Subject: Small waiter robot for family restaurants

We make serving equipment and sell it through dealers. Their restaurants ask for a robot shaped like a small waiter, with a head and arms, that follows a magnetic strip on the floor and carries one pan of dishes in front of it. Guests help themselves. We expect to sell 200 a year.

It carries 10 kg in a standard GN 1/1 pan (530 x 325 mm, 65 mm deep), which must come off for washing. It travels at up to 0.7 m/s and runs 5 hours on a charge. Our dealers stock 24 V chargers; allow 90 W while driving. They lay strip 50 mm wide and 1.2 mm thick, with 125 kHz cards at the stops.

Dining rooms are tight. Please keep it under 720 mm wide and let it turn on the spot within a 1.6 m circle. The pan's rim should be no higher than a 750 mm table, and the whole robot no taller than 1,250 mm, so that staff see over it. Two people must be able to carry it up a step: 55 kg at most.

It must stop before it touches a guest, a chair or a table edge. After the stop button or a loss of power, it must stand within 0.5 m from full speed. Fully loaded, it must not tip when a guest leans on the middle of the pan's front edge with 100 N. Floors are level, but tiles leave hollows of up to 5 mm. They are mopped daily, and soup gets spilled.

Dealers do the repairs on site. Batteries and drives must come out with the body left on.

Building one should cost us no more than 2,500 euros, with little money tied up in tooling.

## Design

**Ten kilograms out in front**

The overhang decides most of this robot. The pan lies crosswise, its centre 412 mm ahead of the body's axis, so that its back edge clears the chest by about 43 mm. Turned lengthwise, its front corners would sweep a 1.77 m circle, and the limit is 1.6 m. Crosswise, the circle is 1.43 m about the middle of the drive axle.

Pan and tray add 18 N to the 100 N of dishes, so each arm carries 59 N at 412 mm, or 24 N m at the shoulder. A guest's 100 N on the front edge adds 50 N x 0.575 m = 29 N m. Each shoulder therefore has to hold 53 N m.

**Keeping the overhang on its wheels**

I reckon with 51 kg empty and a centre of mass about 4 mm ahead of the axis. With the load it moves to (51 x 4 + 10 x 412) / 61 = 71 mm. The foremost wheels stand at 215 mm, at the very front of the skirt, which leaves 144 mm. The front edge lies 360 mm beyond them, so tipping takes 598 N x 144 / 360 = 239 N.

Castors at the nose would trail by 23 mm when driving forward and cut the margin to 121 mm. The two nose wheels are therefore omni wheels, which have no trail and slide sideways in a turn. Four castors stand at the corners.

Two 12 V, 20 Ah lead-acid blocks lie over the motors, reaching back into the skirt's tail. Five hours at 90 W take 450 Wh. Common blocks of this size are rated over 20 hours and give about 85% of that in five, or 408 Wh. These are traction blocks, 1 kg heavier each and rated over two hours, so they give at least 2 x 12 x 20 = 480 Wh. Lithium cells would save about 10 kg, but they cost more, and less weight behind the nose wheels would cut the tipping push to about 166 N. The cost limit settles it.

**Driven wheels that keep their grip**

Six wheels stand rigidly on the floor. If the driven wheels were rigid too, a shallow hollow could leave one hanging. Each motor's 5 mm steel plate is therefore a trailing arm, 140 mm from pivot to axle. Its spring is compressed by 25 mm at 4.7 N/mm, which gives 118 N. At half the lever that puts 59 N on the wheel, and the drive's own weight brings it to about 85 N. A buffer and a washer end the travel at 7 mm each way.

Rolling drag at 3% is 18 N, and starting at 0.3 m/s² takes 18 N: 36 N in all. The bought gearmotors give 1.47 N m each, so 2 x 1.47 / 0.05 = 59 N. Grip at a friction of 0.5 is 85 N. At 150 rpm the 100 mm wheels run at 0.78 m/s. Their shafts run in ball bearings good for 200 N of overhung load.

**Stopping without power**

A stop, or any loss of power, drops a relay on each driver board, which puts its motor across a 10 ohm resistor on the middle deck. This needs neither controller nor battery. I estimate 0.35 m from 0.7 m/s. The floors are level, so there is no holding brake.

**Taking the moment past the shells**

Moving arms would need motors that hold 53 N m each, only to hand over dishes that guests can lift themselves. The arms are fixed.

Bolted to a 3 mm plastic chest on a 60 mm circle, four M6 screws would each press with 53 / (4 x 0.03) = 440 N, or about 25 MPa on the wall, and plastic creeps under that. So 10 mm aluminium arm plates bolt through turned bosses to a 40 mm square steel beam. The beam is welded between posts that stand 65 mm apart. The couple puts 53 / 0.065 = 815 N into each 25 x 2 mm post, under 5 MPa of direct stress. The mast's feet, 40 x 6 mm steel, work hardest: 53 / 0.272 = 195 N from the moment and 55 N from the load itself, 91 mm from the post, give 23 N m, or about 95 MPa. The mast stands on two decks, four pillars and an 8 mm aluminium chassis. Its shoulder flanges are faced and drilled after welding, and dowels clock every joint out to the wrist.

**A pan that comes off with two screws**

The pan's wall hangs 36 mm inboard of each wrist's axis. Half the load and half the guest's push, 109 N, would turn the hand on its round spigot with 3.9 N m. A screw in the printed hand alone would leave that to plastic. Instead the rear screw clamps the pan through a stainless spacer onto a flat of the aluminium wrist. After these two screws, pan and hands slide off together for washing.

**Looking over the dishes**

An ultrasonic sensor in the waist watches for legs and chairs under the pan. Table edges and people need a second sensor in the head, and nothing of the load may lie in its 60 degree field. Aimed level, its field would end 30 degrees down, and the pan's front trim lies at 31. Aimed 5 degrees up, it clears the trim by 6. It switches at 1,000 mm, which is 568 mm ahead of the trim at the sensor's own height, and about 533 mm at the rim's.

**Shells for 200 a year**

An injection mould at, say, 40,000 euros would add 200 euros to each robot in the first year. Skirt, chest and head halves are vacuum-formed ABS instead, which asks for draft, rounded edges and seats routed to size. The straight waist is rolled aluminium. Arm covers, brackets and the battery channel are laser-cut and bent, and decks are cut flat. Bosses, wrists and pillars are turned. Hands, console and the head's small blocks are printed, and the rubber trims are extruded. Wheels, pan, switches and sensors are bought.

**Leads**

Heavy leads stay in the base. Those of console and head climb the insides of the posts, tied, and the head's lead parts at a plug under the collar. Each drive's leads loop toward its pivot, so that they follow its travel.

**Building and repairing it**

The chassis gets its wheels, battery channel and drives, then the middle deck with drivers and switchgear. Skirt and waist go over these. Top deck, mast, chest, console, head and arms follow, then the pan, and the batteries last.

Once its leads are unplugged, two bolts and the spring guide's screw free a drive, which drops out downward. The battery pack is pulled out by a strap through a door in the skirt's back, once its end plate is off. A hatch opens onto both decks.

**Check against the brief**

- 10 kg in a GN 1/1 pan: the mast's feet reach about 95 MPa, where their steel yields at 235, posts and arm plates far less; the printed hands are to be load-tested.
- Pan off for washing: met, two screws.
- 0.7 m/s: met, 0.78 m/s.
- 24 V: two 12 V blocks in series. Whether the dealers' chargers suit them isn't shown: they must be made for AGM lead-acid and give at most 5 A, as the charging fuse is rated 6 A; the buyer has to be asked. A plug for the three-pole socket, its third contact tied to minus, must be packed with each robot, for the dealer to wire to the charger; it isn't in the model yet. 90 W and 5 hours: met by calculation with new blocks, 480 Wh against 450; to be tested. Blocks worn to 80% give 384 Wh, or 4.3 hours of steady driving. That misses the 5 hours: larger blocks have to be worked out within the 55 kg, or the buyer asked whether blocks may be replaced at 450 / 480 = 94%.
- Strip and cards: both readers are fitted, 30 mm above the floor; to be tested.
- Width: met, 644 mm. Turning circle: met, 1.43 m.
- Pan's rim: met, 680 mm. Height: met, 1,100 mm.
- 55 kg: estimated at 51 kg; to be weighed. That leaves 4 kg for the forefoot, for any larger blocks and for stronger arms, hands and mast, and whether it is enough has to be worked out with them.
- Stopping before contact, and within 0.5 m: to be tested; missed for whatever enters the last 0.13 m at rim height, for whoever steps in closer than about 0.35 m at full speed, and for whatever the pan's corners swing into in a turn.
- 100 N on the pan's edge: 239 N by calculation; to be tested. The body starts to lean on its drive springs at about 95 N.
- 5 mm hollows: the driven wheels follow them, with 7 mm of travel; starting from rest in one is to be tested, and fails at a 1 mm edge.
- Mopping and spills: to be tested. The skirt ends 45 mm above the floor. Gearmotors and floor readers hang lower, and their protection against splashes must still be specified.
- Repair with the body on: met. The pack, 183 mm wide, passes the door's 196 mm opening, and each drive drops out after three screws, with the robot raised.
- 2,500 euros, and little money in tooling: neither is costed; parts and forming tools must be priced before release. Formed shells, lead-acid batteries and bought drives serve both aims.

Not every weak spot can stay. A guest's whole weight on the pan still tips the robot. The nose wheels must stand under the pan's front corners, on a low forefoot, and arms, hands and mast be worked out for that weight; this costs foot room. Dishes taller than about 135 mm at the tray's front edge enter the head sensor's field and halt it. A 1 mm lip under both nose wheels takes about 101 N from rest, more than the drives can grip, so lips are crossed only while rolling. The strip is 1.2 mm thick, so these wheels must also be larger; the size has to be worked out. Further forward, they leave more weight to the castors, which must be checked on the same lip. The last 0.13 m or so before the pan is unseen at rim height, and there is no bumper. The strip should therefore keep 0.5 m from walls and tables, and 0.8 m where the robot turns. Sensors on the forefoot must watch this gap, and the corners in a turn, from below; their fields have to be tested, with soup on them too. At full speed the robot still needs about 0.35 m to stop, so the pan's front edge and corners must be padded for whoever steps in closer. Loaded, it brings 61 x 0.7² / 2 = 15 J, and the padding's thickness has to be worked out for that and tried.

The model that follows still lacks all this. Forefoot, mast, arms, hands, sensors, padding and batteries hold up its release.

design.py (build123d, millimetres) builds the pieces and their assembly, and ends with product, the parts list, where each made piece names the folder of its shop programs. Its other words: bodies: what moves as one, the first standing still; joins: how the copies of a body hold; joints: a tree, each at 0 in the pose drawn; loose: taken away before the rest moves; stops: copies that meet at the end of a range; rolls: how it runs on the floor; springs: their two ends; cables: drawn only; order: each copy with the way it comes from, and how far; show: about six seconds of the product at work; along: threaded on before the wire is fixed; carries: the load of its use; yearly: how many are made in a year; spec: the ratings, loads, sizes and flows of such a product; drives: what moves each axis; tools: tool points with their payload. Part 1 of 4:

FILE: design.py
"""Strip-guided waiter robot: two sprung driven wheels, two nose wheels and four castors under a skirt, a fixed body, head and arms, and one steel pan."""
import functools
from math import acos, asin, atan, atan2, cos, degrees, hypot, radians, sin, sqrt, tan

from build123d import *


SIDES = (-1, 1)  # -1: the robot's right, at -x; it drives toward -y
UP, DOWN = (Align.CENTER, Align.CENTER, Align.MIN), (Align.CENTER, Align.CENTER, Align.MAX)
CLEAR = {3: 3.4, 4: 4.5, 5: 5.5, 6: 6.6, 8: 9}  # ISO 273 clearance holes
COARSE, TAP_DRILL = {3: 0.5, 4: 0.7, 5: 0.8, 6: 1, 8: 1.25}, {3: 2.5, 4: 3.3, 5: 4.2, 6: 5, 8: 6.8}  # ISO 261 pitches
TAPPING_CLEAR, PLASTIC_PILOT = 4, 2.8  # for ST3.5 screws: clearance, and the core hole in plastic
CLINCH_HOLE, STANDOFF_HOLE, RIVET_NUT_HOLE = {3: 4.2, 4: 5.4}, 4.2, 6  # for self-clinching nuts, M3 standoffs and M4 rivet nuts
DOWEL_D, DOWEL_L, DOWEL_IN, DOWEL_PRESS, DOWEL_SLIP, DOWEL_DEEP = 5, 16, 7, 4.98, 5.03, 10  # ISO 2338: how far it is pressed in, its two reamed holes, and their depth where blind
DOWEL_FLOAT = 0.5  # of two dowels, one slips into a hole and one into a slot, which leaves it this much each way along the line between them
EDGE_BREAK = 0.3  # on the cut edges of collar, hatch and arm covers that a hand meets; it is cut, and left out of the solids

# A formed wall is thicker at the top than at the hem, so every seat lies on the tool's side or is routed to size. The walls are drawn at their mean
SKIRT_HEM, SKIRT_SHOULDER, SKIRT_WALL = 45, 244, 3
SKIRT_TOP_R, SKIRT_SIDE, SKIRT_NOSE, SKIRT_FULL = 214, 254, 268, 2.2  # radius at the top; half-sizes and fullness at the hem
SKIRT_TAIL = 290  # it houses the rear castors and the batteries, which balance the pan
ARCH_AT, ARCH_SPREAD, ARCH_TOP, ARCH_R, ARCH_LEAN = 24, 46, 236, 272, 14  # wheel arches: degrees behind the side, half-width in degrees, height, radius at the hem, lean
SKIRT_EDGE_R, SKIRT_LEAN = 7, 18
SKIRT_TOP, SPIGOT_R, SPIGOT_DRAFT, SPIGOT_EDGE_R, SKIRT_MOUTH_R = 262, 204, 3, 6, 192  # the spigot that the waist drum slips over
RING_SCREW_R, RING_SCREWS, RING_LUG_R = 189, 6, 8
DOOR_Z, DOOR_W, DOOR_H, DOOR_R, DOOR_GAP = 146, 194, 140, 10, 1  # the flush battery door in the skirt's back
LEDGE_W, LEDGE_H, LEDGE_BOND, LEDGE_BACK, DOOR_SCREW_IN, DOOR_SCREW_ANGLE = 116, 36, 0.03, {-1: 254, 1: 198}, 7, 10  # bonded behind the opening's lower and upper edge

# Waist drum and chest
WAIST_R, WAIST_WALL, WAIST_FOOT, WAIST_TOP, WAIST_RING_T = 207, 1.5, SKIRT_SHOULDER + 1, 577, 3
WELD_GAP = 0.1  # round the ring, which is dressed to its drum before welding
RANGE_Z, RANGE_PITCH, RANGE_HOLE = 322, 24, 12  # the two holes of the obstacle sensor
CHEST_FOOT, CHEST_R, CHEST_DRAFT, CHEST_WALL = 565, 212, 3, 3
SHOULDER_ROWS = [(-105, 217, -290, 175), (-69, 201, -247, 170), (-47, 186, -213, 165), (-27, 161, -168, 154), (-16, 142, -136, 143)]  # under the collar: depth, half-width, front, back
PLINTH_Y, PLINTH_X, PLINTH_L, PLINTH_EDGE_R = 19, 162, 156, 6
CHEST_MOUTH_R, CHEST_WINDOW_R, SHOULDER_HOLE = 105, 6, 84

# Collar and head
COLLAR_Y, COLLAR_Z, COLLAR_TILT, COLLAR_R, COLLAR_T = 18, 850, 16, 167, 3
COLLAR_SCREW_R, COLLAR_SCREWS = 146, 8
HEAD_R, HEAD_WALL, HEAD_UP, HEAD_GAP, HEAD_SEAM = 140, 2.5, 114, 6, 0.4
VISOR_LIFT, VISOR_W, VISOR_H, VISOR_T, VISOR_LAP, VISOR_R = 28, 246, 138, 2, 5, HEAD_R + 0.2  # degrees above the collar's plane; the lap is bonded
COLLAR = Location((0, COLLAR_Y, COLLAR_Z), (COLLAR_TILT, 0, 0))
HEAD = COLLAR * Location((0, 0, HEAD_UP))
FACE = Location((0, 0, 0), (90 - VISOR_LIFT, 0, 0))  # in the head: z looks out through the visor

# Arms, seen from the side as (y, z)
SHOULDER_Z, BOSS_D, BOSS_RING_D, BOSS_RING_W = 717, 80, 84, 6
ARM_IN, ARM_W, ARM_PLATE_T, ARM_SKIN = 252, 68, 10, 1.5
COVER_PLAY, COVER_CLEAR = 0.3, 4  # round the arm's plate, and the cover's screw holes
ARM_R, ARM_END, ARM_END_TOP, ARM_END_H = 45, -228, 700, 68
ARM_CREASE, ARM_HEEL, ARM_BELLY = (-116, 712), 662, (-55, 628)
WRIST_X, WRIST_Z = ARM_IN + ARM_W / 2, ARM_END_TOP - ARM_END_H / 2
WRIST_D, WRIST_FLANGE_D, WRIST_FLANGE_T, WRIST_BLOCK_T, WRIST_PROUD = 44, 58, 8, 25, 8

# Pan: EN 631 GN 1/1-65
PAN_W, PAN_L, PAN_DEEP, PAN_T, PAN_FLANGE, PAN_TAPER, PAN_CORNER_R, PAN_RIM_R = 530, 325, 65, 0.8, 15, 4, 46, 12
PAN_Y, PAN_Z = -412, 680
PAN_EDGE, EDGE_PLAY = 3.5, 1.5  # the rim's turned-down edge, and the room round it in the hands
PAN_DRAFT = degrees(atan(PAN_TAPER / PAN_DEEP))
PAN_SCREW_YS, PAN_SCREW_REACH = (-358, -422), (WRIST_X - PAN_W / 2 + PAN_FLANGE) * cos(radians(PAN_DRAFT)) + (PAN_Z - WRIST_Z) * sin(radians(PAN_DRAFT))  # from the end wall to the wrist's axis
PAN_SCREW_DOWN = PAN_Z - WRIST_Z - PAN_SCREW_REACH * sin(radians(PAN_DRAFT))  # square to the wall, the screws point at that axis

HAND_X, HAND_TOP = 276, 698
HAND_ROWS = [(624, 18, -365, -418), (634, 27, -338, -431), (650, 34, -318, -443), (675, 41, -312, -453), (HAND_TOP, 46, -314, -459)]
HAND_CROWN_Y, HAND_CROWN_H, HAND_STEP_IN, HAND_STEP_H = -398, 6, 9, 2  # the crown stands on a broad, low step
HAND_BACK, HAND_LIP_X = -308, 254
HAND_SPIGOT_D, HAND_SPIGOT_L, HAND_PLAY, WRIST_TAP, SPIGOT_TAP = 24, 60, 0.5, 18, 13  # the wrist runs on inside the hand
PAN_SPACER_D, PAN_SPACER_BORE, PAN_SPACER_L, PAN_SPACER_HOLE = 10, 5.3, 25, 10.4  # glued into the hand: through it the rear screw clamps the pan to the wrist, metal on metal
SPIGOT_FLAT, SPIGOT_FLAT_L = PAN_SCREW_REACH - PAN_T - PAN_SPACER_L, 18  # the spacer's seat: from the wrist's axis, and back from its tip
GASKET_L, GASKET_W, GASKET_T, GASKET_FITTED, GASKET_HOLE = 80, 14, 2, 1.6, 5  # between hand and pan: it seals the front screw and the spacer
TRIM_W, TRIM_OVER, TRIM_UNDER, TRIM_GRIP, TRIM_BACK, GUARD_L, GUARD_DROP, GUARD_R = 8, 2, 7, 5, -456, 38, 7, 9
TRIM_BITE, GUARD_PLAY = 0.2, 0.25  # on each face of the rim
TRAY_W, TRAY_L, TRAY_H, TRAY_T, TRAY_CUT, TRAY_HANDLE = 426, 282, 42, 2, 58, 25  # 35 of finger room at each handle

# Base. A castor at each corner and two nose wheels carry the body. The pan overhangs, so these are omni wheels, which have no trail, at the skirt's very front.
# The driven wheels are sprung, and bear 85 N each whatever the load. Nothing but wheels and their mounts comes within 23 of the floor.
CASTOR_H, CASTOR_PLATE, CASTOR_PITCH, CASTOR_D, CASTOR_TRAIL = 70, 60, 48, 50, 23
CORNER_CASTORS, NOSE_WHEEL_X, NOSE_WHEEL_Y = [(159, -143), (128, 186)], 80, -215
OMNI_D, OMNI_W, OMNI_ROLLERS, ROLLER_D, ROLLER_L, SLEEVE_D, SLEEVE_L = 50, 28, 4, 13, 22, 12, 30  # two rows of rollers; the wheel turns on a sleeve that its screw clamps
NOSE_BLOCK_T, NOSE_BLOCK_L, NOSE_BLOCK_H, NOSE_SCREW_PITCH, NOSE_BLOCK_TAP, NOSE_WASHER_T = 25, 30, 53, 18, 14, 1.6
CHASSIS_Z, CHASSIS_T, DECK_T, SPACER_L = CASTOR_H, 8, 3, 130
CHASSIS_NOSE, CHASSIS_TAIL = [(40, -256), (92, -242), (191, -173), (191, -110)], [(156, 217), (100, 236)]  # they back the skirt against kicks
CHASSIS_FLANK, CHASSIS_R, WINDOW_PLAY = (-85, 176), 12, 4  # from and to where it is cut back for the drives
CHASSIS_TOP, DECK_TOP = CHASSIS_Z + CHASSIS_T, SKIRT_TOP - SKIRT_WALL
DECK_Z, TOP_DECK_Z = DECK_TOP - DECK_T, DECK_TOP + SPACER_L
DECK_R, TOP_DECK_W, TOP_DECK_L = 196, 276, 304
PILLAR_D, PILLAR_X, PILLAR_Y, PILLAR_L, PILLAR_TAP = 16, 118, 136, DECK_Z - CHASSIS_TOP, 22
SPACER_FLATS, DECK_PILOT_D, DECK_PILOT_L, DECK_PILOT_PLAY, PILLAR_STUD_L = 17, 12, 2.5, 0.4, 40  # each deck drops onto four pilots; the spacers screw onto studs
PILLARS = [(a * PILLAR_X, b * PILLAR_Y) for b in SIDES for a in SIDES]
CASTOR_MOUNTS = [Location((a * x, y, CASTOR_H)) for x, y in CORNER_CASTORS for a in SIDES]
NOSE_BLOCKS = [(a * (NOSE_WHEEL_X - (SLEEVE_L + NOSE_BLOCK_T) / 2), NOSE_WHEEL_Y) for a in SIDES]
GROMMET_HOLE, CHASSIS_GROMMET, PLUS_GROMMET, MINUS_GROMMET = 20, (44, -156), (-59, 130), (-5, 130)
DRIVE_GROMMETS, TOP_GROMMETS = [(a * 120, 42) for a in SIDES], [(-45, 45), (45, 45), (0, -130)]
DECK_GROMMETS = [*DRIVE_GROMMETS, PLUS_GROMMET, MINUS_GROMMET, CHASSIS_GROMMET]
SENSOR_Y, SENSOR_PITCH, READER_Y, READER_PITCH, SENSOR_H, SENSOR_DROP = -58, 140, -128, 64, 20, 20
SENSOR_SCREWS = [(a * SENSOR_PITCH / 2, SENSOR_Y) for a in SIDES] + [(0, READER_Y + a * READER_PITCH / 2) for a in SIDES]

# Drives: 80 mm frame gearmotors under the wheel arches. Each motor's plate is a trailing arm, which lets its wheel rise and drop by 7.
AXLE_Y, WHEEL_D, WHEEL_W, HUB_D, MOTOR_FACE_X = 90, 100, 30, 86, 185
GEARHEAD_W, GEARHEAD_L, GEARHEAD_OFFSET, GEARHEAD_PCD, GEARHEAD_PILOT = 80, 43, 15, 94, 34  # 4GN gearhead
FLANGE_L, MOTOR_D, MOTOR_END, ENCODER_D, ENCODER_END, SHAFT_D, SHAFT_L = 9, 64, 124, 44, 138, 10, 32
HUB_FROM, HUB_TO, RIM_FROM, HUB_BOSS_D, HUB_RECESS_D = 8, 33, 9, 24, 74  # from the gearhead's face
KEY_W, KEY_L, KEY_AT, KEY_SUNK, KEYWAY_TO = 3, 20, 20, 1.8, 6.4  # DIN 6885 A
WASHER_D, WASHER_T = 18, 3
MOTOR_PLATE_T, MOTOR_PLATE_RIM, MOTOR_PLATE_ROOT, PIVOT_AHEAD, PIVOT_DOWN, PIVOT_EYE_R = 5, 2, 35, 140, 5, 17  # from the axle
PIN_D, PIN_PLAY, PIN_L, PIN_FLATS, PIN_HEAD, PIN_PILOT_D, PIN_PILOT_L = 16, 0.05, 40, 22, 12, 12, 4.5  # it is clamped to the plate, and turns in two bushes
BUSH_D, BUSH_L, BUSH_FLANGE_D, BUSH_FLANGE_T, PIN_FLOAT = 18, 12, 24, 1, 0.5
DRIVE_BLOCK_W, DRIVE_BLOCK_L, DRIVE_BLOCK_H, DRIVE_BLOCK_PITCH = PIN_L - 2 * BUSH_FLANGE_T - PIN_FLOAT, 50, 40, (18, 32)
SPRING_WIRE, SPRING_D, SPRING_COILS, SPRING_FREE, SPRING_FITTED, SPRING_LEVER, SPRING_IN = 2.2, 22, 6.5, 56, 31, 70, 30  # 4.7 N/mm, 118 N; behind the pivot, and inside the plate
TAB_W, TAB_L, TAB_RELIEF, TAB_HOLE = 32, 44, 6, 12.5  # the spring's seat, bent in from the plate
GUIDE_D, GUIDE_WALL, STOP_GAP, BUFFER_D, BUFFER_BORE, DROOP_WASHER_D, DROOP_WASHER_T = 10, 1.5, 4, 16, 9.7, 18, 1.6  # the seat moves between a buffer above and a washer below
GUIDE_L, BUFFER_L, TAB_UP = SPRING_FITTED + MOTOR_PLATE_T + STOP_GAP, SPRING_FITTED - STOP_GAP, CHASSIS_Z - SPRING_FITTED - WHEEL_D / 2
PIVOT_Y, PIVOT_Z, CHASSIS_SIDE = AXLE_Y - PIVOT_AHEAD, WHEEL_D / 2 - PIVOT_DOWN, MOTOR_FACE_X - 2
DRIVE_BLOCKS, SPRINGS = [(a * (MOTOR_FACE_X - PIN_L / 2), PIVOT_Y) for a in SIDES], [(a * (MOTOR_FACE_X - SPRING_IN), PIVOT_Y + SPRING_LEVER) for a in SIDES]
DRIVE_BLOCK_BOLTS, DRIVE_BLOCK_DOWELS = ([(a * DRIVE_BLOCK_PITCH[0] / 2, a * b * DRIVE_BLOCK_PITCH[1] / 2) for a in SIDES] for b in SIDES)  # the dowels set the wheel straight
DRIVE_BOLTS, DRIVE_DOWELS = ([(x + dx, y + dy) for x, y in DRIVE_BLOCKS for dx, dy in pattern] for pattern in (DRIVE_BLOCK_BOLTS, DRIVE_BLOCK_DOWELS))
CHASSIS_HALF = [*CHASSIS_NOSE, *[(CHASSIS_SIDE, y) for y in CHASSIS_FLANK], *CHASSIS_TAIL]
GEARHEAD_HOLES = [(GEARHEAD_PCD / 2 * cos(radians(a)), GEARHEAD_OFFSET + GEARHEAD_PCD / 2 * sin(radians(a))) for a in range(45, 360, 90)]

# Batteries: 12 V 20 Ah AGM blocks, lying base to base in a channel over the motors, so that the pack's plus and minus are at opposite ends. A strap draws it out backward.
BATTERY_L, BATTERY_W, BATTERY_H, BATTERY_Y, POLE_X, POLE_Y, POLE_DOWN = 181, 77, 167, 54, 78, 26, 16
POLE_D, POLE_H, POLE_TAP, BOOT_BORE, BOOT_ROOM, BOOT_WALL = 12, 12, 10, 11.6, 6, 2  # M5 posts; each boot grips its post, and covers lug, washer and screw
LUG_D, LUG_T, LUG_BARREL, LUG_SLEEVE, LUG_FROM, LUG_TO, LUG_LEAN, LUG_WASHER_T = 9.5, 0.8, 4, 4.9, 7.3, 17.8, 30, 1.2
STRAP_W, STRAP_T, STRAP_SLACK, STRAP_UP = 20, 1.2, 5, 3
PACK_FUSE_AT, PACK_FUSE_SIZE, PACK_PLUG_AT, PACK_PLUG_SIZE = (63, 146), (14, 40, 10), (36, 160), (16, 32, 8)  # on top of the rear block
CHANNEL_T, CHANNEL_LIP, CHANNEL_PLAY, BEARER_W, BEARER_H, BEARER_L, BEARER_TAP = 2, 14, 3.5, 25, 30, 120, 14
CHANNEL_NOTCH = (15, 30)  # its upper corners clear the sloping door
STUD_D, STUD_L, STUD_PITCH, STUD_IN = 6, 50, 100, 17  # flush-headed, from the channel's floor down through bearers and chassis
END_W, END_H, END_T, END_SCREW_PITCH, END_SCREW_UP = 120, 100, 3, 60, 22  # the plates that close the channel
CUSHION_W, CUSHION_H, CUSHION_T, CUSHION_FITTED = 110, 40, 10, 7  # foam, squeezed by 30%: it takes up the blocks' 2 mm of tolerance
LINER_W, LINER_T, LINER_L = 10, 5, 290  # foam strips on the sides and under the lips, squeezed alike
CHANNEL_Z, CHANNEL_HALF, CHANNEL_H = CHASSIS_TOP + BEARER_H, BATTERY_L / 2 + CHANNEL_PLAY + CHANNEL_T / 2, BATTERY_W + CHANNEL_PLAY + 1.5 * CHANNEL_T
CHANNEL_SIDE = [(CHANNEL_HALF, CHANNEL_T / 2), (CHANNEL_HALF, CHANNEL_H), (CHANNEL_HALF - CHANNEL_LIP, CHANNEL_H)]
CHANNEL_PATH = [(-y, z) for y, z in CHANNEL_SIDE[::-1]] + CHANNEL_SIDE
BATTERY_Z, END_OUT = CHANNEL_Z + CHANNEL_T + BATTERY_W / 2, BATTERY_H + CUSHION_FITTED
PACK_TOP = BATTERY_Z + BATTERY_W / 2
STUDS = [(a * STUD_PITCH / 2, BATTERY_Y + b * (END_OUT - STUD_IN)) for b in SIDES for a in SIDES]

# Boards and switchgear
BOARD_T, STANDOFF_L, BOARD_INSET = 1.6, 10, 5
DRIVER_SIZE, DRIVERS, MAIN_SIZE, MAIN_AT, MAIN_MIDDLE = (70, 80), [(62, 16), (62, 104)], (150, 100), (0, -45), 31
BRAKES, BRAKE_SIZE, BRAKE_PITCH, BRAKE_FOOT_T, BRAKE_ENDS = [(a * 45, -75) for a in SIDES], (50, 15, 16), (39.7, 21.4), 2.5, 72  # the brake resistors, which the middle deck cools
RADIO_PITCH = 56  # on the shoulder beam, above the metal drum and inside the plastic chest
BRACKET_T, BRACKET_FOOT, RAIL_X, RAIL_Y, RAIL_Z, RAIL_L, RAIL_PITCH, RAIL_H = 2, 26, -50, 88, 324, 150, 134, 7.5  # EN 60715 rail 35 x 7.5
MODULE_W, MODULE_H, MODULE_PITCH, END_CLAMP_W = 17.6, 82, 18, 8
MODULE_NAMES = ("Fuse holder", "Charge diode", "Breaker", "Motor relay", "Plus block", "Minus block")
MODULE_XS = {name: RAIL_X + (k - (len(MODULE_NAMES) - 1) / 2) * MODULE_PITCH for k, name in enumerate(MODULE_NAMES)}
RAIL_BRACKET_PATH = [(RAIL_Y + BRACKET_FOOT, BRACKET_T / 2), (RAIL_Y - BRACKET_T / 2, BRACKET_T / 2), (RAIL_Y - BRACKET_T / 2, RAIL_Z + 22 - DECK_TOP)]
RANGE_Y, RANGE_W, RANGE_CASE, RANGE_CAN_D, RANGE_SCREW_PITCH = -185, 36, 15, 10, 54  # its two cans end flush with the drum
RANGE_BRACKET_PATH = [(RANGE_Y + BRACKET_FOOT, BRACKET_T / 2), (RANGE_Y + BRACKET_T / 2, BRACKET_T / 2), (RANGE_Y + BRACKET_T / 2, RANGE_Z + 35 - DECK_TOP)]
RAIL_FEET = [(RAIL_X + a * RAIL_PITCH / 2, RAIL_Y + BRACKET_FOOT - 9) for a in SIDES]
RANGE_FEET = [(a * 10, RANGE_Y + BRACKET_FOOT - 9) for a in SIDES]
HATCH_Z, HATCH_H, HATCH_ANGLE, HATCH_LAP, HATCH_LAP_ANGLE = 402, 256, 64, 14, 6  # it opens onto both decks
HATCH_SCREWS = [(90 + a * (HATCH_ANGLE + HATCH_LAP_ANGLE) / 2, HATCH_Z + b * (HATCH_H / 2 - 8)) for a in SIDES for b in (-1, 0, 1)]
SOCKET_ANGLE, SOCKET_Z, SOCKET_HOLE = 146, 300, 16.2

# Mast
FOOT_X, FOOT_W, FOOT_L, FOOT_T, POST_X, POST_W, BEAM_W, POST_WALL, BEAM_WALL = 115, 40, 300, 6, 112, 25, 40, 2, 3
BEAM_L, FLANGE_D, FLANGE_T, SHOULDER_PCD, NECK_PLATE_R, NECK_PLATE_T = 364, 76, 8, 60, 153, 4
BOSS_PILOT_D, BOSS_BORE_D, BOSS_RECESS_D, ARM_PILOT_D, PILOT_L = 25, 16, 42, 48, 4
FOOT_Z, POST_Y, BOSS_X = TOP_DECK_Z + DECK_T, (BEAM_W + POST_W) / 2, BEAM_L / 2 + FLANGE_T
LOOM_D, TIE_ZS, TIE_W, TIE_T = 5, (470, 520), 4.8, 1.2  # a lead climbs the inside of each post
NECK_PLATE_DOWN = COLLAR_T + CHEST_WALL + NECK_PLATE_T
POST_L = {a: COLLAR_Z - NECK_PLATE_DOWN / cos(radians(COLLAR_TILT)) + (a * POST_Y - COLLAR_Y) * tan(radians(COLLAR_TILT)) - FOOT_Z - FOOT_T for a in SIDES}
WRIST_SCREW_Y, WRIST_SCREW_PITCH, WRIST_PILOT_D, WRIST_BLOCK_W, WRIST_BLOCK_H = -220, 48, 20, 56, 64

# Console on the back
CONSOLE_Z, CONSOLE_W, CONSOLE_H, CONSOLE_Y, CONSOLE_WALL, CONSOLE_SCREW_ANGLE = 700, 204, 180, 228, 4, 22
CONSOLE_SEAT, CONSOLE_BORE, RIVET_NUT_D, RIVET_NUT_T = 8, 8.5, 9, 1  # it is screwed on from outside, into rivet nuts
SCREEN_UP, SCREEN_SIZE, SCREEN_BODY, SCREEN_PITCH = 30, (136, 92), (112, 76), (124, 80)
BUTTON_DOWN, BUTTON_X, STOP_HOLE, POWER_HOLE, CHEST_WINDOW = 50, 30, 22.3, 19.2, (126, 156)  # 22 mm and 19 mm panel holes
CONSOLE_SCREWS = [(90 + a * CONSOLE_SCREW_ANGLE, CONSOLE_Z + b * (CONSOLE_H / 2 - 12)) for a in SIDES for b in SIDES]

# Inside the head, from its centre
NECK_D, NECK_L, NECK_BORE, NECK_PILOT_D, NECK_PCD = 64, 17, 26, 34, 48
NECK_PLUG_D, NECK_PLUG_L, NECK_PLUG_DOWN = 15, 50, 20  # the head's lead parts here, under the collar
BULKHEAD_Y, BULKHEAD_T, BLOCK_R, BLOCK_W, BLOCK_FRONT, BLOCK_ANGLES, HEAD_SCREW_ANGLE = 38, 3, 112, 20, 24, (30, 150, 210, 330), 8
BULKHEAD_FOOT_Z = NECK_L - HEAD_UP
BULKHEAD_PATH = [(-NECK_D / 2 - 4, BULKHEAD_FOOT_Z + BULKHEAD_T / 2), (BULKHEAD_Y + BULKHEAD_T / 2, BULKHEAD_FOOT_Z + BULKHEAD_T / 2), (BULKHEAD_Y + BULKHEAD_T / 2, 80)]
EYE_X, EYE_W, EYE_PITCH, EYE_T, EYE_BOARD_OUT = 42, 60, 7.5, 9, 80
EYE_BOARD_SIZE, EYE_SCREW_PITCH, EYE_BRACKET_W, EYE_BRACKET_T, EYE_FOOT_Z, EYE_FOOT_X = (152, 86), (110, 74), 126, 1.5, 58, 40
EYE_FACE_OUT = EYE_BOARD_OUT - BOARD_T - STANDOFF_L
EYE_EDGES = [tuple(FACE * Location((0, v, EYE_FACE_OUT + EYE_BRACKET_T / 2)))[0] for v in (-46, 52)]
EYE_BRACKET_PATH = [(p.Y, p.Z) for p in EYE_EDGES] + [(BULKHEAD_Y - EYE_BRACKET_T / 2, z) for z in (EYE_EDGES[1].Z, EYE_FOOT_Z - 9)]
LOOKOUT_SIZE, LOOKOUT_PITCH, LOOKOUT_EAR_T, LOOKOUT_DOWN, LOOKOUT_OUT = (44, 16, 10), 34, 3, 42, 116  # behind the visor, under the eyes
LOOKOUT_RISE, LOOKOUT_STOP = 5, 1000  # degrees above level, so that its field passes over pan and dishes; the distance from its face at which it switches
LOOKOUT_DIP = VISOR_LIFT - COLLAR_TILT - LOOKOUT_RISE
HOLDER_FOOT_W, HOLDER_FOOT_T = 12, 3
SPEAKER_W, SPEAKER_CUT, SPEAKER_PITCH, VOICE_Z, VOICE_PITCH, SOUND_HOLE, SOUND_RINGS = 66, 61, 53, -56, 66, 5, ((0, 1), (12, 6), (24, 12))
PLUG_H = 10  # a mated plug over its board
MAIN_PLUGS = {"supply": (-55, 42), "coil": (-42, 42), "right driver": (-24, 42), "radio": (0, 42), "left driver": (24, 42), "charger": (44, 42), "stop": (-66, 22), "power": (66, 22),
              "screen": (66, -8), "head": (-66, -8), "strip": (-22, -42), "reader": (0, -42), "range": (22, -42)}
DRIVER_PLUGS = {"supply": (-3, 7), "motor": (10, 31), "encoder": (15, 8), "brake": (13, 19.5), "signal": (0, -33)}
EYE_PLUGS = {"loom": (0, -26), "lookout": (0, -13), "voice": (0, 26)}


def facing(origin, z, x=None):
    """A place whose z axis points the given way."""
    return Plane(origin=origin, x_dir=x, z_dir=z).location


def radial(angle, r, z, rise=0):
    """A place on a drum or cone, looking outward."""
    c, s, up = cos(radians(angle)), sin(radians(angle)), radians(rise)
    return facing((r * c, r * s, z), (c * cos(up), s * cos(up), sin(up)), (-s, c, 0))


def grid(pitch, at=(0, 0)):
    return [(at[0] + a * pitch[0] / 2, at[1] + b * pitch[1] / 2) for a in SIDES for b in SIDES]


def ring(r, count, start=0):
    return [(r * cos(radians(start + 360 * k / count)), r * sin(radians(start + 360 * k / count))) for k in range(count)]


def board_holes(size, at=(0, 0)):
    return grid([v - 2 * BOARD_INSET for v in size], at)


def holes(d, spots):
    """Cuts round holes from the sketch in hand."""
    with Locations(*spots):
        Circle(d / 2, mode=Mode.SUBTRACT)


def bore(d, depth, places):
    """Cuts holes from the part in hand, down each place's z axis."""
    with Locations(*places):
        Cylinder(d / 2, depth, align=DOWN, mode=Mode.SUBTRACT)


def tapped(d, depth, places):
    """Blind threads, each with its core hole three pitches deeper."""
    bore(d, depth, places)
    bore(TAP_DRILL[d], depth + 3 * COARSE[d], places)


def reamed(d, places):
    """Blind dowel holes, each ending in the drill's point."""
    bore(d, DOWEL_DEEP, places)
    with Locations(*[place * Location((0, 0, -DOWEL_DEEP)) for place in places]):
        Cone(0, d / 2, 0.3 * d, align=DOWN, mode=Mode.SUBTRACT)


def slotted(depth, places):
    """Cuts dowel slots from the part in hand, down each place's z axis and along its x axis."""
    for place in places:
        with BuildSketch(Plane(place)) as slot:
            SlotCenterToCenter(2 * DOWEL_FLOAT, DOWEL_SLIP)
        extrude(slot.sketch, -depth, mode=Mode.SUBTRACT)


def bends(path, t, radii):
    """For each corner of a sheet's middle line: where its bend starts and ends, its centre, and its angle."""
    found = []
    for k, r in enumerate(radii):
        a, b, c = (Vector(*p) for p in path[k:k + 3])
        u, v = (b - a).normalized(), (c - b).normalized()
        turn = atan2(u.cross(v).Z, u.dot(v))
        back = (r + t / 2) * abs(tan(turn / 2))
        found.append((b - u * back, b + v * back, b - u * back + Vector(-u.Y, u.X) * (r + t / 2) * turn / abs(turn), degrees(turn)))
    return found


def strip_edge(path, t, radii, off):
    """The line at a distance to the left of a sheet's middle line."""
    left = lambda a, b: Vector(a[1] - b[1], b[0] - a[0]).normalized() * off
    here, edges = Vector(*path[0]) + left(*path[:2]), []
    for k, (start, end, centre, _) in enumerate(bends(path, t, radii)):
        a, b = start + left(*path[k:k + 2]), end + left(*path[k + 1:k + 3])
        edges += [Edge.make_line(here, a), Edge.make_three_point_arc(a, centre + (a + b - centre * 2).normalized() * (a - centre).length, b)]
        here = b
    return edges + [Edge.make_line(here, Vector(*path[-1]) + left(*path[-2:]))]


def strip(path, t, radii=None):
    """The section of a bent sheet, from its middle line and its inner radii."""
    a, b = (strip_edge(path, t, radii or [t] * (len(path) - 2), way * t / 2) for way in SIDES)
    return Face(Wire([*a, *b, Edge.make_line(a[0] @ 0, b[0] @ 0), Edge.make_line(a[-1] @ 1, b[-1] @ 1)]))


def turned(profile):
    """Revolves an outline of (diameter, z) about z, into the part in hand."""
    with BuildSketch(Plane.XZ) as half:
        Polygon(*[(d / 2, z) for d, z in profile], align=None)
    revolve(half.sketch, Axis.Z)


def skirt_radius(z, angle):
    """The skirt's outside at a height, and at an angle from +x: a bell with a full nose, and an arch over each wheel."""
    down = (SKIRT_SHOULDER - z) / (SKIRT_SHOULDER - SKIRT_HEM)
    flare, c, s = down * (1.6 - 0.6 * down), abs(cos(radians(angle))), sin(radians(angle))
    side, end = (SKIRT_TOP_R + (size - SKIRT_TOP_R) * flare for size in (SKIRT_SIDE, SKIRT_NOSE if s < 0 else SKIRT_TAIL))
    full = 2 + (SKIRT_FULL - 2) * flare
    bell = ((c / side) ** full + (abs(s) / end) ** full) ** (-1 / full)
    high = max(z - SKIRT_HEM, 0) / (ARCH_TOP - SKIRT_HEM)
    inside = max(1 - ((degrees(atan2(s, c)) - ARCH_AT) / ARCH_SPREAD) ** 2 - high**3, 0)
    blend = min(inside / (0.8 - 0.25 * high), 1)  # the arch's edge fades toward the hem
    return bell + (ARCH_R - ARCH_LEAN * high - bell) * blend**2 * (3 - 2 * blend) * (0.8 + 0.2 * inside)


@functools.cache
def skirt_body(wall=0, past=0):
    """The skirt as a solid, less a wall, and running on past its hem."""
    def section(z, rise=0, inset=0):
        def spot(angle):
            r = skirt_radius(z, angle)
            lean, swing = (skirt_radius(z + 2, angle) - skirt_radius(z - 2, angle)) / 4, (skirt_radius(z, angle + 1) - skirt_radius(z, angle - 1)) / radians(2) / r
            r -= wall * sqrt(1 + lean**2 + swing**2) + inset
            return Vector(r * cos(radians(angle)), r * sin(radians(angle)), z + rise)

        return Face(Wire(Edge.make_spline([spot(90 + 5 * k) for k in range(72)], periodic=True, parameters=list(range(73)))))

    low, edge, slope = SKIRT_HEM - past, SKIRT_EDGE_R - wall, radians(SKIRT_LEAN)
    high = SKIRT_SHOULDER - SKIRT_EDGE_R + edge * sin(slope)
    with BuildPart() as spigot:
        radius = lambda z: SPIGOT_R - wall - (z - SKIRT_SHOULDER) * tan(radians(SPIGOT_DRAFT))
        turned([(0, high - 5), *[(2 * radius(z), z) for z in (high - 5, SKIRT_TOP - wall)], (0, SKIRT_TOP - wall)])
        fillet(spigot.faces().sort_by(Axis.Z)[-1].edges(), SPIGOT_EDGE_R - wall)
    with BuildPart() as body:
        loft([section(low + (high - low) * k / 24) for k in range(25)])
        loft([section(high, edge * (sin(radians(a)) - sin(slope)), edge * (cos(slope) - cos(radians(a)))) for a in range(SKIRT_LEAN, 91, 12)])  # the rounded shoulder
        add(spigot.part)
    return body.part


def chest_radius(z):
    return CHEST_R - (z - CHEST_FOOT) * tan(radians(CHEST_DRAFT))


@functools.cache
def chest_body(wall=0, past=0):
    """The chest as a solid, less a wall: a drum that a sloping shoulder closes, and the plinth of the collar."""
    low, high = CHEST_FOOT - past, COLLAR_Z + 70
    with BuildPart() as shoulder:
        for k, (z, *row) in enumerate(SHOULDER_ROWS):
            a, b = SHOULDER_ROWS[max(k - 1, 0)], SHOULDER_ROWS[min(k + 1, len(SHOULDER_ROWS) - 1)]
            half, front, back = (v - way * wall * hypot(1, (q - p) / (b[0] - a[0])) for v, p, q, way in zip(row, a[1:], b[1:], (1, -1, 1)))
            with BuildSketch(Plane(COLLAR).offset(z)):
                make_face(Edge.make_spline([Vector(half * sin(radians(15 * n)), (front + back) / 2 + (back - front) / 2 * cos(radians(15 * n))) for n in range(24)], periodic=True, parameters=list(range(25))))
        loft()
        extrude(shoulder.faces().filter_by(GeomType.PLANE).sort_by(Axis.Z)[0], amount=400, dir=(0, 0, -1))
    with BuildPart() as plinth:
        for z in (COLLAR_Z - 110, high):
            grow = (COLLAR_Z - z) * tan(radians(CHEST_DRAFT)) - wall
            with BuildSketch(Plane.XY.offset(z)):
                with Locations((0, PLINTH_Y)):
                    Ellipse(PLINTH_X + grow, PLINTH_L + grow)
        loft()
        split(bisect_by=Plane(COLLAR).offset(-COLLAR_T - wall), keep=Keep.BOTTOM)
        fillet(plinth.faces().filter_by(GeomType.PLANE).sort_by(Axis.Z)[-1].edges(), PLINTH_EDGE_R - wall)
    with BuildPart() as body:
        with Locations((0, 0, low)):
            Cone(chest_radius(low) - wall, chest_radius(high) - wall, high - low, rotation=(0, 0, 90), align=UP)
        add(shoulder.part, mode=Mode.INTERSECT)
        add(plinth.part)
    return body.part


def lens(width, height):
    """An outline of two arcs that meet in points."""
    with BuildSketch() as outline:
        with BuildLine():
            for way in SIDES:
                ThreePointArc((-width / 2, 0), (0, way * height / 2), (width / 2, 0))
        make_face()
    return outline.sketch


# Shells

RING_HOLES = ring(RING_SCREW_R, RING_SCREWS)
COLLAR_HOLES = ring(COLLAR_SCREW_R, COLLAR_SCREWS)
HEAD_SCREWS = [Location((0, 0, 0), (0, -a, 0)) * radial(HEAD_SCREW_ANGLE, HEAD_R, 0) for a in BLOCK_ANGLES]
SOUND_HOLES = [spot for r, count in SOUND_RINGS for spot in ring(r, count)]


def mouth():
    """The opening in the skirt's top and the waist's ring, with a lug for each screw."""
    with BuildSketch() as opening:
        Circle(SKIRT_MOUTH_R)
        holes(2 * RING_LUG_R, RING_HOLES)
        fillet(vertices().filter_by(lambda v: hypot(v.X, v.Y) > SKIRT_MOUTH_R - 0.1), 5)
    return opening.sketch


def on_skirt(angle, z):
    """A place on the skirt's outside, looking out square to it."""
    spot = lambda a, h: radial(a, skirt_radius(h, a), h).position
    along, up = spot(angle + 0.5, z) - spot(angle - 0.5, z), spot(angle, z + 1) - spot(angle, z - 1)
    return facing(spot(angle, z), along.cross(up), along)


DOOR = radial(90, 0, DOOR_Z)
DOOR_SCREWS = [on_skirt(90 + a * DOOR_SCREW_ANGLE, DOOR_Z + b * (DOOR_H / 2 - DOOR_SCREW_IN)) for b in SIDES for a in SIDES]


def door_outline(grow=0):
    with BuildSketch() as outline:
        RectangleRounded(DOOR_W + 2 * grow, DOOR_H + 2 * grow, DOOR_R + grow)
    return outline.sketch


def make_battery_door():
    with BuildPart() as door:
        with BuildSketch(Plane(DOOR)):
            add(door_outline())
        extrude(amount=SKIRT_TAIL)
        add(skirt_body(), mode=Mode.INTERSECT)
        add(skirt_body(SKIRT_WALL, 10), mode=Mode.SUBTRACT)
        bore(TAPPING_CLEAR, SKIRT_WALL + 2, [place * Location((0, 0, 1)) for place in DOOR_SCREWS])
    return door.part


def door_ledge(way):
    """Half of it is bonded to the skirt; the door is screwed to the other half."""
    with BuildPart() as ledge:
        with Locations((0, LEDGE_BACK[way], DOOR_Z + way * (DOOR_H / 2 + DOOR_GAP))):
            Box(LEDGE_W, 60, LEDGE_H, align=(Align.CENTER, Align.MIN, Align.CENTER))
        add(skirt_body(SKIRT_WALL + LEDGE_BOND, 10), mode=Mode.INTERSECT)
        bore(PLASTIC_PILOT, SKIRT_WALL + 11.5, DOOR_SCREWS[way + 1:way + 3])
    return ledge.part


def make_lower_ledge():
    return door_ledge(-1)


def make_upper_ledge():
    return door_ledge(1)


def make_skirt():
    with BuildPart() as skirt:
        add(skirt_body())
        add(skirt_body(SKIRT_WALL, 10), mode=Mode.SUBTRACT)
        with BuildSketch(Plane.XY.offset(SKIRT_TOP + 1)):
            add(mouth())
        extrude(amount=-2 * SKIRT_WALL, mode=Mode.SUBTRACT)
        bore(CLEAR[4], 2 * SKIRT_WALL, [(x, y, SKIRT_TOP + 1) for x, y in RING_HOLES])
        with BuildSketch(Plane(DOOR)):
            add(door_outline(DOOR_GAP))
        extrude(amount=SKIRT_TAIL, mode=Mode.SUBTRACT)
    return skirt.part


def wedge(angle, z, height):
    """A sector about +y, for the hatch and its opening."""
    with BuildPart() as sector:
        with BuildSketch(Plane.XY.offset(z - height / 2)) as fan:
            Polygon((0, 0), *[(a * 2 * WAIST_R * tan(radians(angle / 2)), 2 * WAIST_R) for a in (1, -1)], align=None)
        extrude(fan.sketch, height)
    return sector.part


def make_waist_drum():
    with BuildPart() as drum:
        with BuildSketch(Plane.XY.offset(WAIST_FOOT)):
            Circle(WAIST_R)
            Circle(WAIST_R - WAIST_WALL, mode=Mode.SUBTRACT)
        extrude(amount=WAIST_TOP - WAIST_FOOT)
        add(wedge(HATCH_ANGLE, HATCH_Z, HATCH_H), mode=Mode.SUBTRACT)
        bore(RANGE_HOLE, 4, [radial(-90, WAIST_R + 1, RANGE_Z + a * RANGE_PITCH / 2) for a in SIDES])
        bore(CLINCH_HOLE[4], 4, [radial(a, WAIST_R + 1, z) for a, z in HATCH_SCREWS])
        bore(SOCKET_HOLE, 4, [radial(SOCKET_ANGLE, WAIST_R + 1, SOCKET_Z)])
    return drum.part


def make_waist_ring():
    with BuildPart() as flange:
        with BuildSketch():
            Circle(WAIST_R - WAIST_WALL - WELD_GAP)
            add(mouth(), mode=Mode.SUBTRACT)
            holes(CLEAR[4], RING_HOLES)
        extrude(amount=WAIST_RING_T)
    return flange.part


def make_hatch():
    with BuildPart() as hatch:
        with BuildSketch():
            Circle(WAIST_R + WAIST_WALL)
            Circle(WAIST_R, mode=Mode.SUBTRACT)
        extrude(amount=WAIST_TOP)
        add(wedge(HATCH_ANGLE + 2 * HATCH_LAP_ANGLE, HATCH_Z, HATCH_H + 2 * HATCH_LAP), mode=Mode.INTERSECT)
        bore(CLEAR[5], 4, [radial(a, WAIST_R + 2, z) for a, z in HATCH_SCREWS])  # roomy, for M4 screws in two rolled sheets
    return hatch.part


def make_chest():
    with BuildPart() as chest:
        add(chest_body())
        add(chest_body(CHEST_WALL, 10), mode=Mode.SUBTRACT)
        bore(2 * CHEST_MOUTH_R, 10, [COLLAR])
        bore(CLEAR[4], 10, [COLLAR * Location(spot) for spot in COLLAR_HOLES])
        bore(SHOULDER_HOLE, 40, [radial(a, CHEST_R, SHOULDER_Z) for a in (0, 180)])
        with BuildSketch(Plane(radial(90, CHEST_R, CONSOLE_Z))):
            RectangleRounded(*CHEST_WINDOW, CHEST_WINDOW_R)
        extrude(amount=-40, mode=Mode.SUBTRACT)
        bore(RIVET_NUT_HOLE, 6, [radial(a, chest_radius(z) + 1, z, CHEST_DRAFT) for a, z in CONSOLE_SCREWS])
    return chest.part


def make_collar():
    with BuildPart() as collar:
        with BuildSketch():
            Circle(COLLAR_R)
            holes(CLEAR[4], COLLAR_HOLES + ring(NECK_PCD / 2, 4, 45))
            holes(NECK_PILOT_D + 0.3, [(0, 0)])
        extrude(amount=-COLLAR_T)
    return collar.part


def head_half(way):
    """Half of the ball, open toward the collar."""
    with BuildPart() as half:
        for radius, mode in ((HEAD_R, Mode.ADD), (HEAD_R - HEAD_WALL, Mode.SUBTRACT)):
            Sphere(radius, rotation=(90 - VISOR_LIFT * (way < 0), 0, -90), mode=mode)
        split(bisect_by=Plane.XZ.offset(-way * HEAD_SEAM / 2), keep=Keep.TOP if way < 0 else Keep.BOTTOM)
        split(bisect_by=Plane.XY.offset(HEAD_GAP - HEAD_UP), keep=Keep.TOP)
    return half.part


def window():
    with BuildSketch() as opening:
        add(lens(VISOR_W - 2 * VISOR_LAP, VISOR_H - 2 * VISOR_LAP))
        fillet(vertices(), 6)
    return opening.sketch


def make_head_front():
    with BuildPart() as front:
        add(head_half(-1))
        with BuildSketch(Plane(FACE).offset(40)):
            add(window())
        extrude(amount=HEAD_R, mode=Mode.SUBTRACT)
    return front.part


def make_head_back():
    with BuildPart() as back:
        add(head_half(1))
        bore(TAPPING_CLEAR, 6, [place * Location((0, 0, 1)) for place in HEAD_SCREWS])
        bore(SOUND_HOLE, 12, [facing((x, HEAD_R + 1, z), (0, 1, 0)) for x, z in SOUND_HOLES])
    return back.part


def make_visor():
    with BuildPart() as visor:
        Sphere(VISOR_R + VISOR_T)
        Sphere(VISOR_R, mode=Mode.SUBTRACT)
        with BuildSketch():
            add(lens(VISOR_W, VISOR_H))
        extrude(amount=2 * HEAD_R, mode=Mode.INTERSECT)
    return visor.part


# Arms. Plates are drawn in the side view, (y, z) as x and y, with their thickness toward +x of the robot.

def arm_path():
    """The middle line of the arm's cover: from the wrist over the shoulder, and back along the underside."""
    r, half = ARM_R - ARM_SKIN / 2, ARM_SKIN / 2
    dy, dz = -ARM_CREASE[0], SHOULDER_Z - ARM_CREASE[1] + half
    slope = atan2(dz, dy) + atan(r / sqrt(dy**2 + dz**2 - r**2))
    corner = (r, ARM_CREASE[1] - half + (dy + r) * tan(slope))
    return [(ARM_END, ARM_END_TOP - half), (ARM_CREASE[0], ARM_CREASE[1] - half), corner, (r, ARM_HEEL), ARM_BELLY, (ARM_END, ARM_END_TOP - ARM_END_H + half)]


ARM_PATH, ARM_RADII = arm_path(), [2, ARM_R - ARM_SKIN, 3, 3]
SHOULDER_HOLES, SHOULDER_DOWELS, BLOCK_DOWELS = ring(SHOULDER_PCD / 2, 4), ring(SHOULDER_PCD / 2, 2, 45), [a * WRIST_SCREW_PITCH / 4 for a in SIDES]
ARM_DOWELS = [(y, SHOULDER_Z + z) for y, z in SHOULDER_DOWELS] + [(WRIST_SCREW_Y, WRIST_Z + z) for z in BLOCK_DOWELS]
ARM_PLATE_HOLES = {CLEAR[6]: [(y, SHOULDER_Z + z) for y, z in SHOULDER_HOLES], CLEAR[5]: [(WRIST_SCREW_Y, WRIST_Z + a * WRIST_SCREW_PITCH / 2) for a in SIDES]}


def on_arm(leg, part, x, out=0):
    """A place on the cover's middle line, a part of the way along one of its legs, looking outward."""
    (a, b), (c, d) = ARM_PATH[leg:leg + 2]
    return facing((x, a + (c - a) * part, b + (d - b) * part), (0, b - d, c - a), (1, 0, 0)) * Location((0, 0, out))


COVER_SCREWS = [(0, 0.2), (0, 0.87), (1, 0.38), (3, 0.5), (4, 0.75)]  # leg, part of the way
COVER_TAP, COVER_HOLES = 9, [Plane.YZ.location.inverse() * on_arm(*spot, ARM_PLATE_T / 2, -ARM_SKIN / 2 - COVER_PLAY) for spot in COVER_SCREWS]


def arm_outline(off):
    edges = strip_edge(ARM_PATH, ARM_SKIN, ARM_RADII, off)
    return Face(Wire([*edges, Edge.make_line(edges[-1] @ 1, edges[0] @ 0)]))


def make_arm_plate():
    with BuildPart() as plate:
        with BuildSketch():
            add(arm_outline(-ARM_SKIN / 2 - COVER_PLAY))
            holes(ARM_PILOT_D + 0.4, [(0, SHOULDER_Z)])
            for d, spots in ARM_PLATE_HOLES.items():
                holes(d, spots)
            holes(DOWEL_PRESS, ARM_DOWELS)
        extrude(amount=ARM_PLATE_T, dir=(0, 0, 1))
        tapped(3, COVER_TAP, COVER_HOLES)
    return plate.part


def make_arm_side():
    with BuildPart() as side:
        with BuildSketch():
            add(arm_outline(ARM_SKIN / 2))
        extrude(amount=ARM_SKIN, dir=(0, 0, 1))
    return side.part

def arm_cover(side):
    with BuildPart() as cover:
        with BuildSketch(Plane.YZ) as section:
            add(strip(ARM_PATH, ARM_SKIN, ARM_RADII))
        extrude(section.sketch, ARM_W - ARM_SKIN, dir=(side, 0, 0))
        bore(COVER_CLEAR, 4, [on_arm(*spot, side * ARM_PLATE_T / 2, 2) for spot in COVER_SCREWS])
    return cover.part


def make_left_arm_cover():
    return arm_cover(1)


def make_right_arm_cover():
    return arm_cover(-1)


BOSS_L = ARM_IN - BOSS_X
BOSS_OUTSIDE = [(BOSS_PILOT_D - 1.1, -PILOT_L), (BOSS_PILOT_D - 0.1, 0.5 - PILOT_L), (BOSS_PILOT_D - 0.1, 0), (BOSS_D - 2, 0), (BOSS_D, 1), (BOSS_D, BOSS_L - BOSS_RING_W - 2),
                (BOSS_RING_D, BOSS_L - BOSS_RING_W), (BOSS_RING_D, BOSS_L - 0.5), (BOSS_RING_D - 1, BOSS_L), (ARM_PILOT_D, BOSS_L), (ARM_PILOT_D, BOSS_L + PILOT_L - 0.5), (ARM_PILOT_D - 1, BOSS_L + PILOT_L)]
BOSS_FLOOR = 12
BOSS_DOWELS, BOSS_SLOTS = ([facing((x, y, z), (0, 0, way), (x, y, 0)) for z, way in ((0, -1), (BOSS_L, 1))] for x, y in SHOULDER_DOWELS)  # a hole and a slot in each end


def make_shoulder_boss():
    with BuildPart() as boss:
        turned(BOSS_OUTSIDE + [(BOSS_RECESS_D, BOSS_L + PILOT_L), (BOSS_RECESS_D, BOSS_FLOOR), (BOSS_BORE_D, BOSS_FLOOR), (BOSS_BORE_D, -PILOT_L)])
        bore(CLEAR[6], BOSS_L, [(x, y, BOSS_L) for x, y in SHOULDER_HOLES])
        reamed(DOWEL_SLIP, BOSS_DOWELS)
        slotted(DOWEL_DEEP, BOSS_SLOTS)
    return boss.part


WRIST_FACE = ARM_END - WRIST_PROUD
WRIST_L = WRIST_FACE - HAND_BACK
WRIST_OUTSIDE = [(WRIST_PILOT_D - 1.1, -PILOT_L), (WRIST_PILOT_D - 0.1, 0.5 - PILOT_L), (WRIST_PILOT_D - 0.1, 0), (WRIST_FLANGE_D - 1, 0), (WRIST_FLANGE_D, 0.5), (WRIST_FLANGE_D, WRIST_FLANGE_T - 2),
                 (WRIST_D, WRIST_FLANGE_T + 3), (WRIST_D, WRIST_L - 0.5), (WRIST_D - 1, WRIST_L), (HAND_SPIGOT_D, WRIST_L), (HAND_SPIGOT_D, WRIST_L + HAND_SPIGOT_L - 5), (HAND_SPIGOT_D - 4, WRIST_L + HAND_SPIGOT_L)]
WRIST_AXIS_X = WRIST_X - ARM_IN - ARM_PLATE_T
WRIST_BLOCK_TAP, WRIST_BLOCK_HOLES = 13, [facing((-WRIST_AXIS_X, a * WRIST_SCREW_PITCH / 2, WRIST_FACE - WRIST_SCREW_Y), (-1, 0, 0)) for a in SIDES]
WRIST_BLOCK_DOWELS = [facing((-WRIST_AXIS_X, y, WRIST_FACE - WRIST_SCREW_Y), (-1, 0, 0), (0, 1, 0)) for y in BLOCK_DOWELS]  # a hole and a slot
CLOCK_R = 17  # one dowel, in the upper of two holes, turns the wrist's cross hole square to the pan's wall
BLOCK_CLOCKS = [Location((0, 0, 0), (0, 0, -a * PAN_DRAFT)) * Location((0, a * CLOCK_R)) for a in SIDES]
WRIST_CLOCKS = [facing((0, a * CLOCK_R, 0), (0, 0, -1)) for a in SIDES]


def make_wrist_block():
    """x from the arm's plate outward, z forward to the wrist."""
    with BuildPart() as block:
        with Locations((WRIST_BLOCK_W / 2 - WRIST_AXIS_X, 0)):
            Box(WRIST_BLOCK_W, WRIST_BLOCK_H, WRIST_BLOCK_T, align=DOWN)
        bore(WRIST_PILOT_D, PILOT_L + 1, [(0, 0, 0)])
        with Locations((0, 0, -PILOT_L - 1)):  # the drill's point
            Cone(0, WRIST_PILOT_D / 2, 0.3 * WRIST_PILOT_D, align=DOWN, mode=Mode.SUBTRACT)
        bore(CLEAR[8], WRIST_BLOCK_T, [(0, 0, 0)])
        tapped(5, WRIST_BLOCK_TAP, WRIST_BLOCK_HOLES)
        reamed(DOWEL_SLIP, WRIST_BLOCK_DOWELS[:1])
        slotted(DOWEL_DEEP, WRIST_BLOCK_DOWELS[1:])
        reamed(DOWEL_PRESS, BLOCK_CLOCKS)
    return block.part


CROSS_HOLE = radial(180, SPIGOT_FLAT, WRIST_FACE - PAN_SCREW_YS[0])


def make_wrist():
    """Its spigot carries the hand, and takes the pan's rear screw. The flat runs out at the tip, so that the spacer slides onto it with the hand."""
    with BuildPart() as wrist:
        turned([(0, -PILOT_L), *WRIST_OUTSIDE, (0, WRIST_L + HAND_SPIGOT_L)])
        with Locations((-SPIGOT_FLAT, 0, WRIST_L + HAND_SPIGOT_L)):
            Box(HAND_SPIGOT_D, HAND_SPIGOT_D, SPIGOT_FLAT_L, align=(Align.MAX, Align.CENTER, Align.MAX), mode=Mode.SUBTRACT)
        tapped(8, WRIST_TAP, [Location((0, 0, -PILOT_L), (180, 0, 0))])
        tapped(5, SPIGOT_TAP, [CROSS_HOLE])
        reamed(DOWEL_SLIP, WRIST_CLOCKS)
    return wrist.part


def pan_screw(side, y, out=0):
    """On the inside of the pan's end wall, looking into the pan."""
    x = PAN_W / 2 - PAN_FLANGE - PAN_SCREW_DOWN * PAN_TAPER / PAN_DEEP
    return facing((side * x, y, PAN_Z - PAN_SCREW_DOWN), (-side * cos(radians(PAN_DRAFT)), 0, sin(radians(PAN_DRAFT))), (0, 1, 0)) * Location((0, 0, -out))


def egg(half, back, front):
    """A hand's outline from above, fuller toward the front."""
    turns = [(sin(radians(a)), cos(radians(a))) for a in range(0, 360, 20)]
    return Edge.make_spline([Vector(HAND_X + half * s * (1 - 0.12 * c), (back + front) / 2 + (back - front) / 2 * c) for s, c in turns], periodic=True, parameters=list(range(19)))


@functools.cache
def make_left_hand():
    wrist = facing((WRIST_X, HAND_BACK, WRIST_Z), (0, 1, 0))
    with BuildPart() as hand:
        for z, *row in HAND_ROWS:
            with BuildSketch(Plane.XY.offset(z)):
                make_face(egg(*row))
        loft()
        fillet(hand.faces().sort_by(Axis.Z)[-1].edges(), 2)
        _, half, back, front = HAND_ROWS[-1]
        for rise, inset in ((-0.5, HAND_STEP_IN), (HAND_STEP_H, HAND_STEP_IN + 2 * HAND_STEP_H)):  # the step
            with BuildSketch(Plane.XY.offset(HAND_TOP + rise)):
                make_face(egg(half - inset, back - inset, front + inset))
        loft(ruled=True)
        for rise, half, length in ((0, 24, 38), (HAND_CROWN_H / 2, 19, 31), (HAND_CROWN_H, 11, 18)):  # the crown
            with BuildSketch(Plane.XY.offset(HAND_TOP - 0.5 + rise)):
                with Locations((HAND_X + 5, HAND_CROWN_Y)):
                    Ellipse(half, length)
        loft(ruled=True)
        with Locations(wrist):
            Cylinder(WRIST_D / 2, 70, align=DOWN)
        split(bisect_by=Plane(pan_screw(1, 0, PAN_T + GASKET_FITTED)), keep=Keep.BOTTOM)  # its gasket lies on the pan's end wall
        with BuildSketch(Plane.XZ.offset(-PAN_Y)):  # the pan's rim lies free in this slot, under a bevelled lip
            x, low, high = PAN_W / 2 + EDGE_PLAY, PAN_Z - PAN_EDGE - EDGE_PLAY, PAN_Z + EDGE_PLAY
            Polygon((0, low), (x, low), (x, high), (HAND_LIP_X - 1, high), (HAND_LIP_X + 2, HAND_TOP + 10), (0, HAND_TOP + 10), align=None)
        extrude(amount=PAN_L, both=True, mode=Mode.SUBTRACT)
        bore(HAND_SPIGOT_D + HAND_PLAY, HAND_SPIGOT_L + 1, [wrist])
        with Locations(wrist):  # its lead-in
            Cone(HAND_SPIGOT_D / 2, HAND_SPIGOT_D / 2 + 1.5, 1.5, align=DOWN, mode=Mode.SUBTRACT)
        bore(PAN_SPACER_HOLE, PAN_SCREW_REACH, [pan_screw(1, PAN_SCREW_YS[0])])
        bore(6, 15, [pan_screw(1, PAN_SCREW_YS[1])])  # for an M5 insert
    return hand.part


def make_right_hand():
    with BuildPart() as hand:
        add(mirror(make_left_hand(), Plane.YZ, mode=Mode.PRIVATE))
    return hand.part


def make_hand_gasket():
    half_pitch = (PAN_SCREW_YS[0] - PAN_SCREW_YS[1]) / 2
    with BuildPart() as gasket:
        with BuildSketch():
            SlotOverall(GASKET_L, GASKET_W)
            holes(GASKET_HOLE, [(-half_pitch, 0)])
            holes(PAN_SPACER_D, [(half_pitch, 0)])
        extrude(amount=GASKET_T)
    return gasket.part


# Pan and what it carries

def make_pan():
    def tub(out):
        with BuildPart() as room:
            with BuildSketch() as mouth:
                RectangleRounded(PAN_W - 2 * PAN_FLANGE + 2 * out, PAN_L - 2 * PAN_FLANGE + 2 * out, PAN_CORNER_R + out)
            extrude(mouth.sketch, -(PAN_DEEP - PAN_T + out), taper=PAN_DRAFT)
            fillet(room.faces().sort_by(Axis.Z)[0].edges(), 14 + out)
        return room.part

    with BuildPart() as pan:
        with BuildSketch():
            RectangleRounded(PAN_W, PAN_L, PAN_RIM_R)
        extrude(amount=-PAN_EDGE)
        with BuildSketch(Plane.XY.offset(-PAN_T)):
            RectangleRounded(PAN_W - 2 * PAN_T, PAN_L - 2 * PAN_T, PAN_RIM_R - PAN_T)
        extrude(amount=-PAN_EDGE, mode=Mode.SUBTRACT)
        add(tub(PAN_T))
        add(tub(0), mode=Mode.SUBTRACT)
        bore(CLEAR[5], 3, [Location((0, -PAN_Y, -PAN_Z)) * pan_screw(a, y, -1) for a in SIDES for y in PAN_SCREW_YS])
    return pan.part


TRIM_SECTION = [(TRIM_GRIP - TRIM_W, -TRIM_UNDER + 1), (TRIM_GRIP - TRIM_W + 1, -TRIM_UNDER), (1, -TRIM_UNDER), (TRIM_GRIP, -5), (TRIM_GRIP, -PAN_EDGE),
                (2 * PAN_T, PAN_T - PAN_EDGE), (2 * PAN_T, TRIM_BITE - PAN_EDGE), (0, TRIM_BITE - PAN_EDGE),  # a barb behind the turned-down edge
                (0, -TRIM_BITE), (TRIM_GRIP, -TRIM_BITE), (TRIM_GRIP, TRIM_OVER - 0.8), (TRIM_GRIP - 1, TRIM_OVER), (TRIM_GRIP - TRIM_W + 1, TRIM_OVER), (TRIM_GRIP - TRIM_W, TRIM_OVER - 1)]  # from the rim's top edge
GUARD_IN = GUARD_L - TRIM_W + TRIM_GRIP
FRONT_TRIM_L, SIDE_TRIM_L = PAN_W - 2 * GUARD_IN, TRIM_BACK - 4 - (PAN_Y - PAN_L / 2 + GUARD_IN)


def trim(length):
    with BuildPart() as channel:
        with BuildSketch() as section:
            Polygon(*TRIM_SECTION, align=None)
        extrude(section.sketch, length / 2, both=True)
    return channel.part


def make_front_trim():
    return trim(FRONT_TRIM_L)


def make_side_trim():
    return trim(SIDE_TRIM_L)


def make_corner_guard():
    """The rim's corner lies at the origin, the pan toward +x and +y."""
    out = TRIM_W - TRIM_GRIP
    with BuildPart() as guard:
        with BuildSketch(Plane.XY.offset(TRIM_OVER)):
            Polygon((-out, -out), (GUARD_IN, -out), (GUARD_IN, TRIM_GRIP), (TRIM_GRIP, TRIM_GRIP), (TRIM_GRIP, GUARD_IN), (-out, GUARD_IN), align=None)
            fillet(vertices().sort_by_distance((-out, -out))[0], GUARD_R)
            fillet(vertices().sort_by_distance((TRIM_GRIP, TRIM_GRIP))[0], 6)
        extrude(amount=-TRIM_OVER - TRIM_UNDER - GUARD_DROP)
        with BuildSketch(Plane.XY.offset(GUARD_PLAY)):
            with Locations((GUARD_L, GUARD_L)):
                RectangleRounded(2 * GUARD_L, 2 * GUARD_L, GUARD_R - out)  # any rounder corner fits as well
        extrude(amount=-PAN_EDGE - 2 * GUARD_PLAY, mode=Mode.SUBTRACT)
    return guard.part
